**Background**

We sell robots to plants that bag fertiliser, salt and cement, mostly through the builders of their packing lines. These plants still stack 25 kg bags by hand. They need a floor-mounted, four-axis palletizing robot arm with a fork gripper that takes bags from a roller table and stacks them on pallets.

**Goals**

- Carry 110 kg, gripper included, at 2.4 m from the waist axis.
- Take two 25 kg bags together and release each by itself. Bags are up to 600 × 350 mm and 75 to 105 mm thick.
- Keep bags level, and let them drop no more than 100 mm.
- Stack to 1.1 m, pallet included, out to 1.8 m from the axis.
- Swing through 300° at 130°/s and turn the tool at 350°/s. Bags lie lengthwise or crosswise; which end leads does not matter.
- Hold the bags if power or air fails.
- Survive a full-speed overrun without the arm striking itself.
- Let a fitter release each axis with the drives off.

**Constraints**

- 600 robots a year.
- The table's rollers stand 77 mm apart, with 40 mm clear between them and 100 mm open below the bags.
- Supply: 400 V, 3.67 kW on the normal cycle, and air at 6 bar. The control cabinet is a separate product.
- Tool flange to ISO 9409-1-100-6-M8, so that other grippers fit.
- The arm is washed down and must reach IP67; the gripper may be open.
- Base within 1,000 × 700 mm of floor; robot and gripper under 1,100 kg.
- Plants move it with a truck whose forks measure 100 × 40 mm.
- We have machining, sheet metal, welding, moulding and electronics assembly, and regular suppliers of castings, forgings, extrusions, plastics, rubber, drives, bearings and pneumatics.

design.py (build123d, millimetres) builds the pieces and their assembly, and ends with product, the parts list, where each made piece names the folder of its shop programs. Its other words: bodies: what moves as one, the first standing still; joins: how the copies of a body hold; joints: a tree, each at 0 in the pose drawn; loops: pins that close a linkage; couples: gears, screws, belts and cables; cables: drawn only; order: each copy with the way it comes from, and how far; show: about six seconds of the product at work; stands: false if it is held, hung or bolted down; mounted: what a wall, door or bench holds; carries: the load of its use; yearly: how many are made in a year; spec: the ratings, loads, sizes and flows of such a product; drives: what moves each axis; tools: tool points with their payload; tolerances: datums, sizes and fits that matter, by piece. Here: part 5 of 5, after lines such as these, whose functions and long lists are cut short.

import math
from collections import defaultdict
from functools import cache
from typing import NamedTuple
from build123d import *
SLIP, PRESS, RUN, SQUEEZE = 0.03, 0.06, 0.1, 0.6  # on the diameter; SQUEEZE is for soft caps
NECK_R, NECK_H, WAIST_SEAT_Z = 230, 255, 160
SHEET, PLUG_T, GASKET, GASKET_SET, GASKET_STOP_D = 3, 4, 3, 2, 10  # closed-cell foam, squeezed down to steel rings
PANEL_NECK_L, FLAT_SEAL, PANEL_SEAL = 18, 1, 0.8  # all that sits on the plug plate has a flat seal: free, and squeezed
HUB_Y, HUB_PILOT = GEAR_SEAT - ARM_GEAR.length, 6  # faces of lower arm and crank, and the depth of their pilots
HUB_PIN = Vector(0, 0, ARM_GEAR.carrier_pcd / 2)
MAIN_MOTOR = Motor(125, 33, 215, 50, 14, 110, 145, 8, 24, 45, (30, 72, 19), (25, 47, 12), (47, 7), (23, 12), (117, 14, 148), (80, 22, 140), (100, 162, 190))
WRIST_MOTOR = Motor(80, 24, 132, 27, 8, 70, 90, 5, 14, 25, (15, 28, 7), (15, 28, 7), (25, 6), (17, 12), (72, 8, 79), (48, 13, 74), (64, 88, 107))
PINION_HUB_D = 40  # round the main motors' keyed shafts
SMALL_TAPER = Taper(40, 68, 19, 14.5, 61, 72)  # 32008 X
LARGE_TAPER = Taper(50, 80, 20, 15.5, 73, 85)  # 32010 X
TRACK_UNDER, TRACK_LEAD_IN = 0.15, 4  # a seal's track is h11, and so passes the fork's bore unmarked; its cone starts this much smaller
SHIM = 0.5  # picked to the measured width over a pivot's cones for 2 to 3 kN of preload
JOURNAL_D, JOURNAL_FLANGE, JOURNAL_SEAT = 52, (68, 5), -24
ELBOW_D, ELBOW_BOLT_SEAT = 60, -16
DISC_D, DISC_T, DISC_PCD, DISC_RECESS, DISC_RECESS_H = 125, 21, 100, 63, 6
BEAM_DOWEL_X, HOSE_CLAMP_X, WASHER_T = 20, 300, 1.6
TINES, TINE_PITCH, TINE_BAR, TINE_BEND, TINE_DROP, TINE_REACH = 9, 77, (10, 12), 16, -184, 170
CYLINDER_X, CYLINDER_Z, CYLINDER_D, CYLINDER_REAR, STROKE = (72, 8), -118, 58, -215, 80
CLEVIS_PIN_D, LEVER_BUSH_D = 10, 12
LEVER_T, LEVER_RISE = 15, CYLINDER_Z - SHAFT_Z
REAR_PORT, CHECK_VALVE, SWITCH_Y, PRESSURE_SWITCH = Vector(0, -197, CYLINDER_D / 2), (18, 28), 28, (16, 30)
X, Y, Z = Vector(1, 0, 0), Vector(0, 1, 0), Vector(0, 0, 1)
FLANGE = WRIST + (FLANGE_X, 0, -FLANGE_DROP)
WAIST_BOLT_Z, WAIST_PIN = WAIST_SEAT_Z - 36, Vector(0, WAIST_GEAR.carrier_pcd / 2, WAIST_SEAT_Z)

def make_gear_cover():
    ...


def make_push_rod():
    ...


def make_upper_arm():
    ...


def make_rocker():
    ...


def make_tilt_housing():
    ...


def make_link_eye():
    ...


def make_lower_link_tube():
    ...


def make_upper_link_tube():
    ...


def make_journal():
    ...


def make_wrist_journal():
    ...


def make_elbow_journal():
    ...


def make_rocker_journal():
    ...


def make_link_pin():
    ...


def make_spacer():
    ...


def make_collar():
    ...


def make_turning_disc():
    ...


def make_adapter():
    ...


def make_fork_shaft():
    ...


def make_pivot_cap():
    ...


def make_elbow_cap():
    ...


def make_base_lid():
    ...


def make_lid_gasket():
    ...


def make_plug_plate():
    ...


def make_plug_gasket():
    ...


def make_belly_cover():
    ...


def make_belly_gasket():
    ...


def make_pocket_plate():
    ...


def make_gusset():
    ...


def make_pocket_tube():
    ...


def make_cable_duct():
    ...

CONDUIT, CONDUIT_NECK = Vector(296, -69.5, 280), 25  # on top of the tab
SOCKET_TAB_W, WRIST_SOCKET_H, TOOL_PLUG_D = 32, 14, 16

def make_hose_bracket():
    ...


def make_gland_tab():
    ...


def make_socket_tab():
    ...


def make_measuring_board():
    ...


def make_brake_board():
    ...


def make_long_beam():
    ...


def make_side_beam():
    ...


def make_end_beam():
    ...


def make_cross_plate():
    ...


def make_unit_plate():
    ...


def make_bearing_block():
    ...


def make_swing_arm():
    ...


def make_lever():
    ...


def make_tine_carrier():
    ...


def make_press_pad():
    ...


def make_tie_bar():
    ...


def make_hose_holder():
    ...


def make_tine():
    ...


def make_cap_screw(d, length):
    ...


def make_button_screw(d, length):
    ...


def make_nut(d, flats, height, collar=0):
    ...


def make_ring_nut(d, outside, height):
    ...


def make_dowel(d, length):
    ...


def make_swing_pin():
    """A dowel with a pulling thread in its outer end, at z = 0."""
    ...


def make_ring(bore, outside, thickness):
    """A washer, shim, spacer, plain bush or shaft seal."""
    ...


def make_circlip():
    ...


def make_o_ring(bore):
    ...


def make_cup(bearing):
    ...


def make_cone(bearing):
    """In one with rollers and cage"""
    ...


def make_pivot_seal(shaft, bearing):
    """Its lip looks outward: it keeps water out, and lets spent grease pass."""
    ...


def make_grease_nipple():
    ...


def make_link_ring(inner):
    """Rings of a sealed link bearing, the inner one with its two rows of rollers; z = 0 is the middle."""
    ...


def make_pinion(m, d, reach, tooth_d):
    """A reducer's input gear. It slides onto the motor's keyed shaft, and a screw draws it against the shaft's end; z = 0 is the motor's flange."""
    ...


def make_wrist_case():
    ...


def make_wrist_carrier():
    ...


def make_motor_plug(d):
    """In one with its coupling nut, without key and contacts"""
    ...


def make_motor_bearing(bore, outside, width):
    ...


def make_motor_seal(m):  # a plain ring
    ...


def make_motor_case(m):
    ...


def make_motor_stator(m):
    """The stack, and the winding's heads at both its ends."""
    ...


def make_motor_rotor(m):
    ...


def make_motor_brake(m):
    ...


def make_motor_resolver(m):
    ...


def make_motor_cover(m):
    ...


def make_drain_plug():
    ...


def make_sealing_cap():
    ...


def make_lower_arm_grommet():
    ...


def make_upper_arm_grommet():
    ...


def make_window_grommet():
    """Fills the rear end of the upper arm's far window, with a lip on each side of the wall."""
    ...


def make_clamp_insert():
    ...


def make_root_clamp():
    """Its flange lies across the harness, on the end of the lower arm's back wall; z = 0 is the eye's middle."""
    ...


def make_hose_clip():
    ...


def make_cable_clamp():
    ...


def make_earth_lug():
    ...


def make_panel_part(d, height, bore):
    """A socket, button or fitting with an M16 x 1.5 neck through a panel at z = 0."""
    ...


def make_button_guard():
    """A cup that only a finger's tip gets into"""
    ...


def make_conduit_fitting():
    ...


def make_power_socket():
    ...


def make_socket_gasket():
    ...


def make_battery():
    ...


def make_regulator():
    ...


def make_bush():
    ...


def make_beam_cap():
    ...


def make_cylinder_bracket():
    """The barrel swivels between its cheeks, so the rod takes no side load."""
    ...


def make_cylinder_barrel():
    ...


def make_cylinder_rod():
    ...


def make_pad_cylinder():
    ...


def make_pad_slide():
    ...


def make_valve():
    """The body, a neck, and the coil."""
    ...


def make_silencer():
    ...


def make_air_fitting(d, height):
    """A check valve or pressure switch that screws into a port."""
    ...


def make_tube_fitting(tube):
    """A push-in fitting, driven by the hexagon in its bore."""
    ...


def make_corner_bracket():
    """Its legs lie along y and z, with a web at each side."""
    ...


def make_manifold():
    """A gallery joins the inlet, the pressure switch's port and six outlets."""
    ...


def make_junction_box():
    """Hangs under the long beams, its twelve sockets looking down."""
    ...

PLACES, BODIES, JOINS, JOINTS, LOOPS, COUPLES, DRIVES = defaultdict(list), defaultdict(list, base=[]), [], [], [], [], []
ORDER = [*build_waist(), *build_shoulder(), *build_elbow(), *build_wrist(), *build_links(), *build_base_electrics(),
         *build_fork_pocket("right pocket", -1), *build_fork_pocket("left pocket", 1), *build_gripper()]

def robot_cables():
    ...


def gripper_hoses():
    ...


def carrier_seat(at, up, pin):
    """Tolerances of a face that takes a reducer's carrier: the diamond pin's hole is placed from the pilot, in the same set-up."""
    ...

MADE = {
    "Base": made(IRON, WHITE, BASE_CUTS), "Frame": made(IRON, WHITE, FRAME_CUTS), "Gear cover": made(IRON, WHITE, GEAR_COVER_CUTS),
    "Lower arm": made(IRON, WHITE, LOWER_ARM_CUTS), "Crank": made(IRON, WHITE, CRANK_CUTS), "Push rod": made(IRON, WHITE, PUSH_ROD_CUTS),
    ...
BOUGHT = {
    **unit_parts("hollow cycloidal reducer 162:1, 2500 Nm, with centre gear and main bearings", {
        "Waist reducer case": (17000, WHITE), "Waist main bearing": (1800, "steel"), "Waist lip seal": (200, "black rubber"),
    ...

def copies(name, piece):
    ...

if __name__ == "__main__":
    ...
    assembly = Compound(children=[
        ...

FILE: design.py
        *copies("Arm pinion", make_pinion(MAIN_MOTOR, PINION_HUB_D, 64, 40)),  # Arm pinion
        *copies("O-ring 195", make_o_ring(195)),  # O-ring 195
        *copies("Screw M12x120", make_cap_screw(12, 120)),  # Screw M12x120
        *copies("O-ring 257", make_o_ring(257)),  # O-ring 257
        *copies("Gear cover", make_gear_cover()),  # Gear cover
        *copies("Screw M12x55", make_cap_screw(12, 55)),  # Screw M12x55
        *copies("Drain plug", make_drain_plug()),  # Drain plug
        *copies("Cable duct", make_cable_duct()),  # Cable duct
        *copies("Cable clamp", make_cable_clamp()),  # Cable clamp
        *copies("Root clamp", make_root_clamp()),  # Root clamp
        *copies("Clamp insert", make_clamp_insert()),  # Clamp insert
        *copies("Button screw M6x16", make_button_screw(6, 16)),  # Button screw M6x16
        *copies("Lower arm grommet", make_lower_arm_grommet()),  # Lower arm grommet
        *copies("Upper arm", make_upper_arm()),  # Upper arm
        *copies("Elbow bearing cup", make_cup(LARGE_TAPER)),  # Elbow bearing cup
        *copies("Elbow bearing cone", make_cone(LARGE_TAPER)),  # Elbow bearing cone
        *copies("Elbow bearing seal", make_pivot_seal(ELBOW_D, LARGE_TAPER)),  # Elbow bearing seal
        *copies("Pivot bearing cup", make_cup(SMALL_TAPER)),  # Pivot bearing cup
        *copies("Pivot bearing cone", make_cone(SMALL_TAPER)),  # Pivot bearing cone
        *copies("Pivot bearing seal", make_pivot_seal(JOURNAL_D, SMALL_TAPER)),  # Pivot bearing seal
        *copies("Grease nipple", make_grease_nipple()),  # Grease nipple
        *copies("Button screw M6x12", make_button_screw(6, 12)),  # Button screw M6x12
        *copies("Upper arm grommet", make_upper_arm_grommet()),  # Upper arm grommet
        *copies("Window grommet", make_window_grommet()),  # Window grommet
        *copies("Push rod", make_push_rod()),  # Push rod
        *copies("Rocker", make_rocker()),  # Rocker
        *copies("Rocker journal", make_rocker_journal()),  # Rocker journal
        *copies("Elbow journal", make_elbow_journal()),  # Elbow journal
        *copies("Elbow shim", make_ring(LARGE_TAPER.bore, ELBOW_D - TRACK_LEAD_IN, SHIM)),  # Elbow shim
        *copies("Screw M16x110", make_cap_screw(16, 110)),  # Screw M16x110
        *copies("Ring nut KM12", make_ring_nut(60, 80, 11)),  # Ring nut KM12
        *copies("Elbow cap", make_elbow_cap()),  # Elbow cap
        *copies("Journal", make_journal()),  # Journal
        *copies("Shim", make_ring(SMALL_TAPER.bore, JOURNAL_D - TRACK_LEAD_IN, SHIM)),  # Shim
        *copies("Screw M16x100", make_cap_screw(16, 100)),  # Screw M16x100
        *copies("Lock nut M16", make_nut(16, 24, 14.8, 4.8)),  # Lock nut M16
        *copies("Pivot cap", make_pivot_cap()),  # Pivot cap
        *copies("Ring nut KM8", make_ring_nut(40, 58, 9)),  # Ring nut KM8
        *copies("Sealing cap", make_sealing_cap()),  # Sealing cap
        *copies("Wrist reducer case", make_wrist_case()),  # Wrist reducer case
        *copies("Wrist reducer carrier", make_wrist_carrier()),  # Wrist reducer carrier
        *copies("Wrist pinion", make_pinion(WRIST_MOTOR, 22, 40, 22)),  # Wrist pinion
        *copies("Hose bracket", make_hose_bracket()),  # Hose bracket
        *copies("Gland tab", make_gland_tab()),  # Gland tab
        *copies("Socket tab", make_socket_tab()),  # Socket tab
        *copies("Wrist socket", make_panel_part(TOOL_PLUG_D + 4, WRIST_SOCKET_H, 12)),  # Wrist socket
        *copies("Tool plug", make_motor_plug(TOOL_PLUG_D)),  # Tool plug
        *copies("Conduit fitting", make_conduit_fitting()),  # Conduit fitting
        *copies("Conduit nut", make_nut(CONDUIT_NECK, 30, 6)),  # Conduit nut
        *copies("Tilt housing", make_tilt_housing()),  # Tilt housing
        *copies("Screw M6x25", make_cap_screw(6, 25)),  # Screw M6x25
        *copies("O-ring 73", make_o_ring(73)),  # O-ring 73
        *copies("O-ring 95", make_o_ring(95)),  # O-ring 95
        *copies("Wrist motor case", make_motor_case(WRIST_MOTOR)),  # Wrist motor case
        *copies("Wrist motor stator", make_motor_stator(WRIST_MOTOR)),  # Wrist motor stator
        *copies("Wrist motor brake", make_motor_brake(WRIST_MOTOR)),  # Wrist motor brake
        *copies("Wrist motor resolver", make_motor_resolver(WRIST_MOTOR)),  # Wrist motor resolver
        *copies("Wrist motor cover", make_motor_cover(WRIST_MOTOR)),  # Wrist motor cover
        *copies("Wrist motor lip seal", make_motor_seal(WRIST_MOTOR)),  # Wrist motor lip seal
        *copies("Wrist motor bearing", make_motor_bearing(*WRIST_MOTOR.bearing)),  # Wrist motor bearing
        *copies("Wrist motor rear bearing", make_motor_bearing(*WRIST_MOTOR.rear_bearing)),  # Wrist motor rear bearing
        *copies("Wrist motor rotor", make_motor_rotor(WRIST_MOTOR)),  # Wrist motor rotor
        *copies("Screw M5x16", make_cap_screw(5, 16)),  # Screw M5x16
        *copies("Wrist power plug", make_motor_plug(WRIST_MOTOR.sockets[0])),  # Wrist power plug
        *copies("Turning disc", make_turning_disc()),  # Turning disc
        *copies("Screw M8x20", make_cap_screw(8, 20)),  # Screw M8x20
        *copies("Screw M6x20", make_cap_screw(6, 20)),  # Screw M6x20
        *copies("Regulator", make_regulator()),  # Regulator
        *copies("Screw M4x12", make_cap_screw(4, 12)),  # Screw M4x12
        *copies("Wrist journal", make_wrist_journal()),  # Wrist journal
        *copies("Screw M16x150", make_cap_screw(16, 150)),  # Screw M16x150
        *copies("Lower link tube", make_lower_link_tube()),  # Lower link tube
        *copies("Link eye", make_link_eye()),  # Link eye
        *copies("Link bearing outer ring", make_link_ring(inner=False)),  # Link bearing outer ring
        *copies("Link bearing inner ring", make_link_ring(inner=True)),  # Link bearing inner ring
        *copies("Circlip", make_circlip()),  # Circlip
        *copies("Link pin", make_link_pin()),  # Link pin
        *copies("Button screw M10x80", make_button_screw(10, 80)),  # Button screw M10x80
        *copies("Upper link tube", make_upper_link_tube()),  # Upper link tube
        *copies("Plug plate", make_plug_plate()),  # Plug plate
        *copies("Power socket", make_power_socket()),  # Power socket
        *copies("Socket gasket", make_socket_gasket()),  # Socket gasket
        *copies("Panel seal", make_ring(16, 22, FLAT_SEAL)),  # Panel seal
        *copies("Air inlet", make_panel_part(22, 26, 10)),  # Air inlet
        *copies("Tool socket", make_panel_part(24, 18, 15)),  # Tool socket
        *copies("Resolver socket", make_panel_part(24, 20, 15)),  # Resolver socket
        *copies("Brake button", make_panel_part(20, 6, 12)),  # Brake button
        *copies("Button guard", make_button_guard()),  # Button guard
        *copies("Panel nut", make_nut(16, 24, 8)),  # Panel nut
        *copies("Measuring board", make_measuring_board()),  # Measuring board
        *copies("Brake board", make_brake_board()),  # Brake board
        *copies("Battery", make_battery()),  # Battery
        *copies("Screw M4x10", make_cap_screw(4, 10)),  # Screw M4x10
        *copies("Earth lug", make_earth_lug()),  # Earth lug
        *copies("Screw M5x12", make_cap_screw(5, 12)),  # Screw M5x12
        *copies("Plug gasket", make_plug_gasket()),  # Plug gasket
        *copies("Gasket stop", make_ring(6.4, GASKET_STOP_D, GASKET_SET)),  # Gasket stop
        *copies("Lid gasket", make_lid_gasket()),  # Lid gasket
        *copies("Base lid", make_base_lid()),  # Base lid
        *copies("Belly gasket", make_belly_gasket()),  # Belly gasket
        *copies("Belly cover", make_belly_cover()),  # Belly cover
        *copies("Pocket tube", make_pocket_tube()),  # Pocket tube
        *copies("Pocket plate", make_pocket_plate()),  # Pocket plate
        *copies("Gusset", make_gusset()),  # Gusset
        *copies("Screw M16x35", make_cap_screw(16, 35)),  # Screw M16x35
        *copies("Cross plate", make_cross_plate()),  # Cross plate
        *copies("Side beam", make_side_beam()),  # Side beam
        *copies("Screw M8x30", make_cap_screw(8, 30)),  # Screw M8x30
        *copies("Unit plate", make_unit_plate()),  # Unit plate
        *copies("Pad cylinder", make_pad_cylinder()),  # Pad cylinder
        *copies("Pad slide", make_pad_slide()),  # Pad slide
        *copies("Press pad", make_press_pad()),  # Press pad
        *copies("Tine carrier", make_tine_carrier()),  # Tine carrier
        *copies("Tine", make_tine()),  # Tine
        *copies("Button screw M5x25", make_button_screw(5, 25)),  # Button screw M5x25
        *copies("Button screw M6x30", make_button_screw(6, 30)),  # Button screw M6x30
        *copies("Fork shaft", make_fork_shaft()),  # Fork shaft
        *copies("Lever", make_lever()),  # Lever
        *copies("Dowel 8x40", make_dowel(8, 40)),  # Dowel 8x40
        *copies("Lever bush", make_ring(CLEVIS_PIN_D + 2 * SLIP, LEVER_BUSH_D, LEVER_T)),  # Lever bush
        *copies("Bearing block", make_bearing_block()),  # Bearing block
        *copies("Bush", make_bush()),  # Bush
        *copies("Swing arm", make_swing_arm()),  # Swing arm
        *copies("Swing pin", make_swing_pin()),  # Swing pin
        *copies("Collar", make_collar()),  # Collar
        *copies("Cylinder barrel", make_cylinder_barrel()),  # Cylinder barrel
        *copies("Cylinder rod", make_cylinder_rod()),  # Cylinder rod
        *copies("Cylinder bracket", make_cylinder_bracket()),  # Cylinder bracket
        *copies("Dowel 10x32", make_dowel(10, 32)),  # Dowel 10x32
        *copies("Check valve", make_air_fitting(*CHECK_VALVE)),  # Check valve
        *copies("Spacer", make_spacer()),  # Spacer
        *copies("End beam", make_end_beam()),  # End beam
        *copies("Beam cap", make_beam_cap()),  # Beam cap
        *copies("Long beam", make_long_beam()),  # Long beam
        *copies("Tie bar", make_tie_bar()),  # Tie bar
        *copies("Corner bracket", make_corner_bracket()),  # Corner bracket
        *copies("Washer M8", make_ring(8.4, 16, WASHER_T)),  # Washer M8
        *copies("Screw M8x80", make_cap_screw(8, 80)),  # Screw M8x80
        *copies("Manifold", make_manifold()),  # Manifold
        *copies("Inlet fitting", make_tube_fitting(8)),  # Inlet fitting
        *copies("Outlet fitting", make_tube_fitting(6)),  # Outlet fitting
        *copies("Hose holder", make_hose_holder()),  # Hose holder
        *copies("Hose clip", make_hose_clip()),  # Hose clip
        *copies("Junction box", make_junction_box()),  # Junction box
        *copies("Lead plug", make_motor_plug(8)),  # Lead plug
        *copies("Pressure switch", make_air_fitting(*PRESSURE_SWITCH)),  # Pressure switch
        *copies("Screw M8x160", make_cap_screw(8, 160)),  # Screw M8x160
        *copies("Screw M8x170", make_cap_screw(8, 170)),  # Screw M8x170
        *copies("Lock nut M8", make_nut(8, 13, 6.8, 2.4)),  # Lock nut M8
        *copies("Valve", make_valve()),  # Valve
        *copies("Silencer", make_silencer()),  # Silencer
        *copies("Screw M8x75", make_cap_screw(8, 75)),  # Screw M8x75
        *copies("Dowel 8x20", make_dowel(8, 20)),  # Dowel 8x20
        *copies("Adapter", make_adapter()),  # Adapter
    ])

FORK_CYLINDERS = [joint["name"] for joint in JOINTS if joint["name"].endswith("cylinder")]
product = {
    "name": "Four-axis palletizing robot with double fork gripper",
    "yearly": 600,
    "pieces": {**{name: {"folder": name.lower().replace(" ", "_"), **piece} for name, piece in MADE.items()}, **BOUGHT},
    "bodies": BODIES,
    "tolerances": {"Base": carrier_seat(Z * WAIST_SEAT_Z, Z, Y * WAIST_PIN.Y),
                   **{piece: carrier_seat(up * HUB_Y, up, HUB_PIN) for piece, up in (("Lower arm", -Y), ("Crank", Y))}},
    "joins": JOINS,  # plain dowels and bushes are drawn at their nominal size, without their interference
    "joints": JOINTS,
    "loops": LOOPS,
    "couples": COUPLES,
    # With 110 kg at the flange, weight asks 2480 Nm of axis 2 and 1360 Nm of axis 3 at most.
    "drives": DRIVES,
    "tools": [{"on": "Turning disc-1", "at": FLANGE, "payload_kg": 110}],  # the gripper is part of these 110 kg, not added to them
    # The cabinet, with its fuses, drives, two contactors and the stop chain that opens them, is left out, as is the cell's fence. It feeds:
    # - protective earth: power socket, a lead of its own, the lug in the base;
    # - 400 V, 11 A rated and 33 A peak, to each of motors 1 to 3, and 3 A and 9 A to motor 4: power socket, one cable and plug a motor with its earth core;
    # - 24 V, 4 A, for the brakes: power socket, brake board (a diode, a 33 V clamp and a guarded release button an axis), and from
    #   behind the socket a pair in each motor's power cable. The buttons have their 24 V only while the cabinet's service key is turned;
    # - 24 V, 0.2 A, and the serial link: resolver socket, measuring board, one cable and plug a resolver; without 24 V the board
    #   pulses the resolvers from the 7.2 V battery and goes on counting turns;
    # - 24 V, 1 A, for six valves, the forks' eight end switches and the pressure switch, 17 cores: tool socket, cable along the arms, wrist socket,
    #   a cable with two plugs through the conduit, junction box, eleven plugged leads;
    # - air at 6 bar: inlet, hose along the arms, regulator, conduit, manifold, valves, two tubes a cylinder; exhaust throttles set the speed. Without
    #   current the valves hold the forks shut; without air each cylinder's check valve does, and the pressure switch stops the robot.
    "cables": robot_cables() + gripper_hoses(),
    "order": ORDER,
    "show": [{"move": {"shoulder": 50, "crank": 22, **dict.fromkeys(FORK_CYLINDERS, STROKE), "inner pad": -28, "outer pad": -28}, "seconds": 1.2},
             {"move": {**dict.fromkeys(FORK_CYLINDERS, 0), "inner pad": 10, "outer pad": 10}, "seconds": 0.5},
             {"move": {"shoulder": 25, "crank": -20}, "seconds": 0.8},
             {"move": {"waist": -80, "flange": 93}, "seconds": 1.2},
             {"move": {"shoulder": 62, "crank": 18}, "seconds": 0.8},
             {"move": dict.fromkeys(FORK_CYLINDERS, STROKE), "seconds": 0.5},
             {"move": {"shoulder": 20, "crank": -10, **dict.fromkeys(FORK_CYLINDERS, 0), "inner pad": 0, "outer pad": 0}, "seconds": 0.8},
             {"move": {"waist": 0, "flange": 0, "shoulder": 0, "crank": 0}, "seconds": 1.2}],
    "stands": False,
    "mounted": ["Base-1"],
    "carries": [{"on": [f"Tine-{k + 1}" for k in range(4 * TINES)], "newtons": 490}],  # two bags of 25 kg
    "spec": {"grams": 925000 + 58000,  # the gripper's 58 kg is a count of its pieces, still to be weighed
             "volts": 400, "watts": 3670, "ip": 67,  # the arm's; the gripper is open
             "mates": [["Turning disc-1", f"PCD {DISC_PCD}"]]},
}
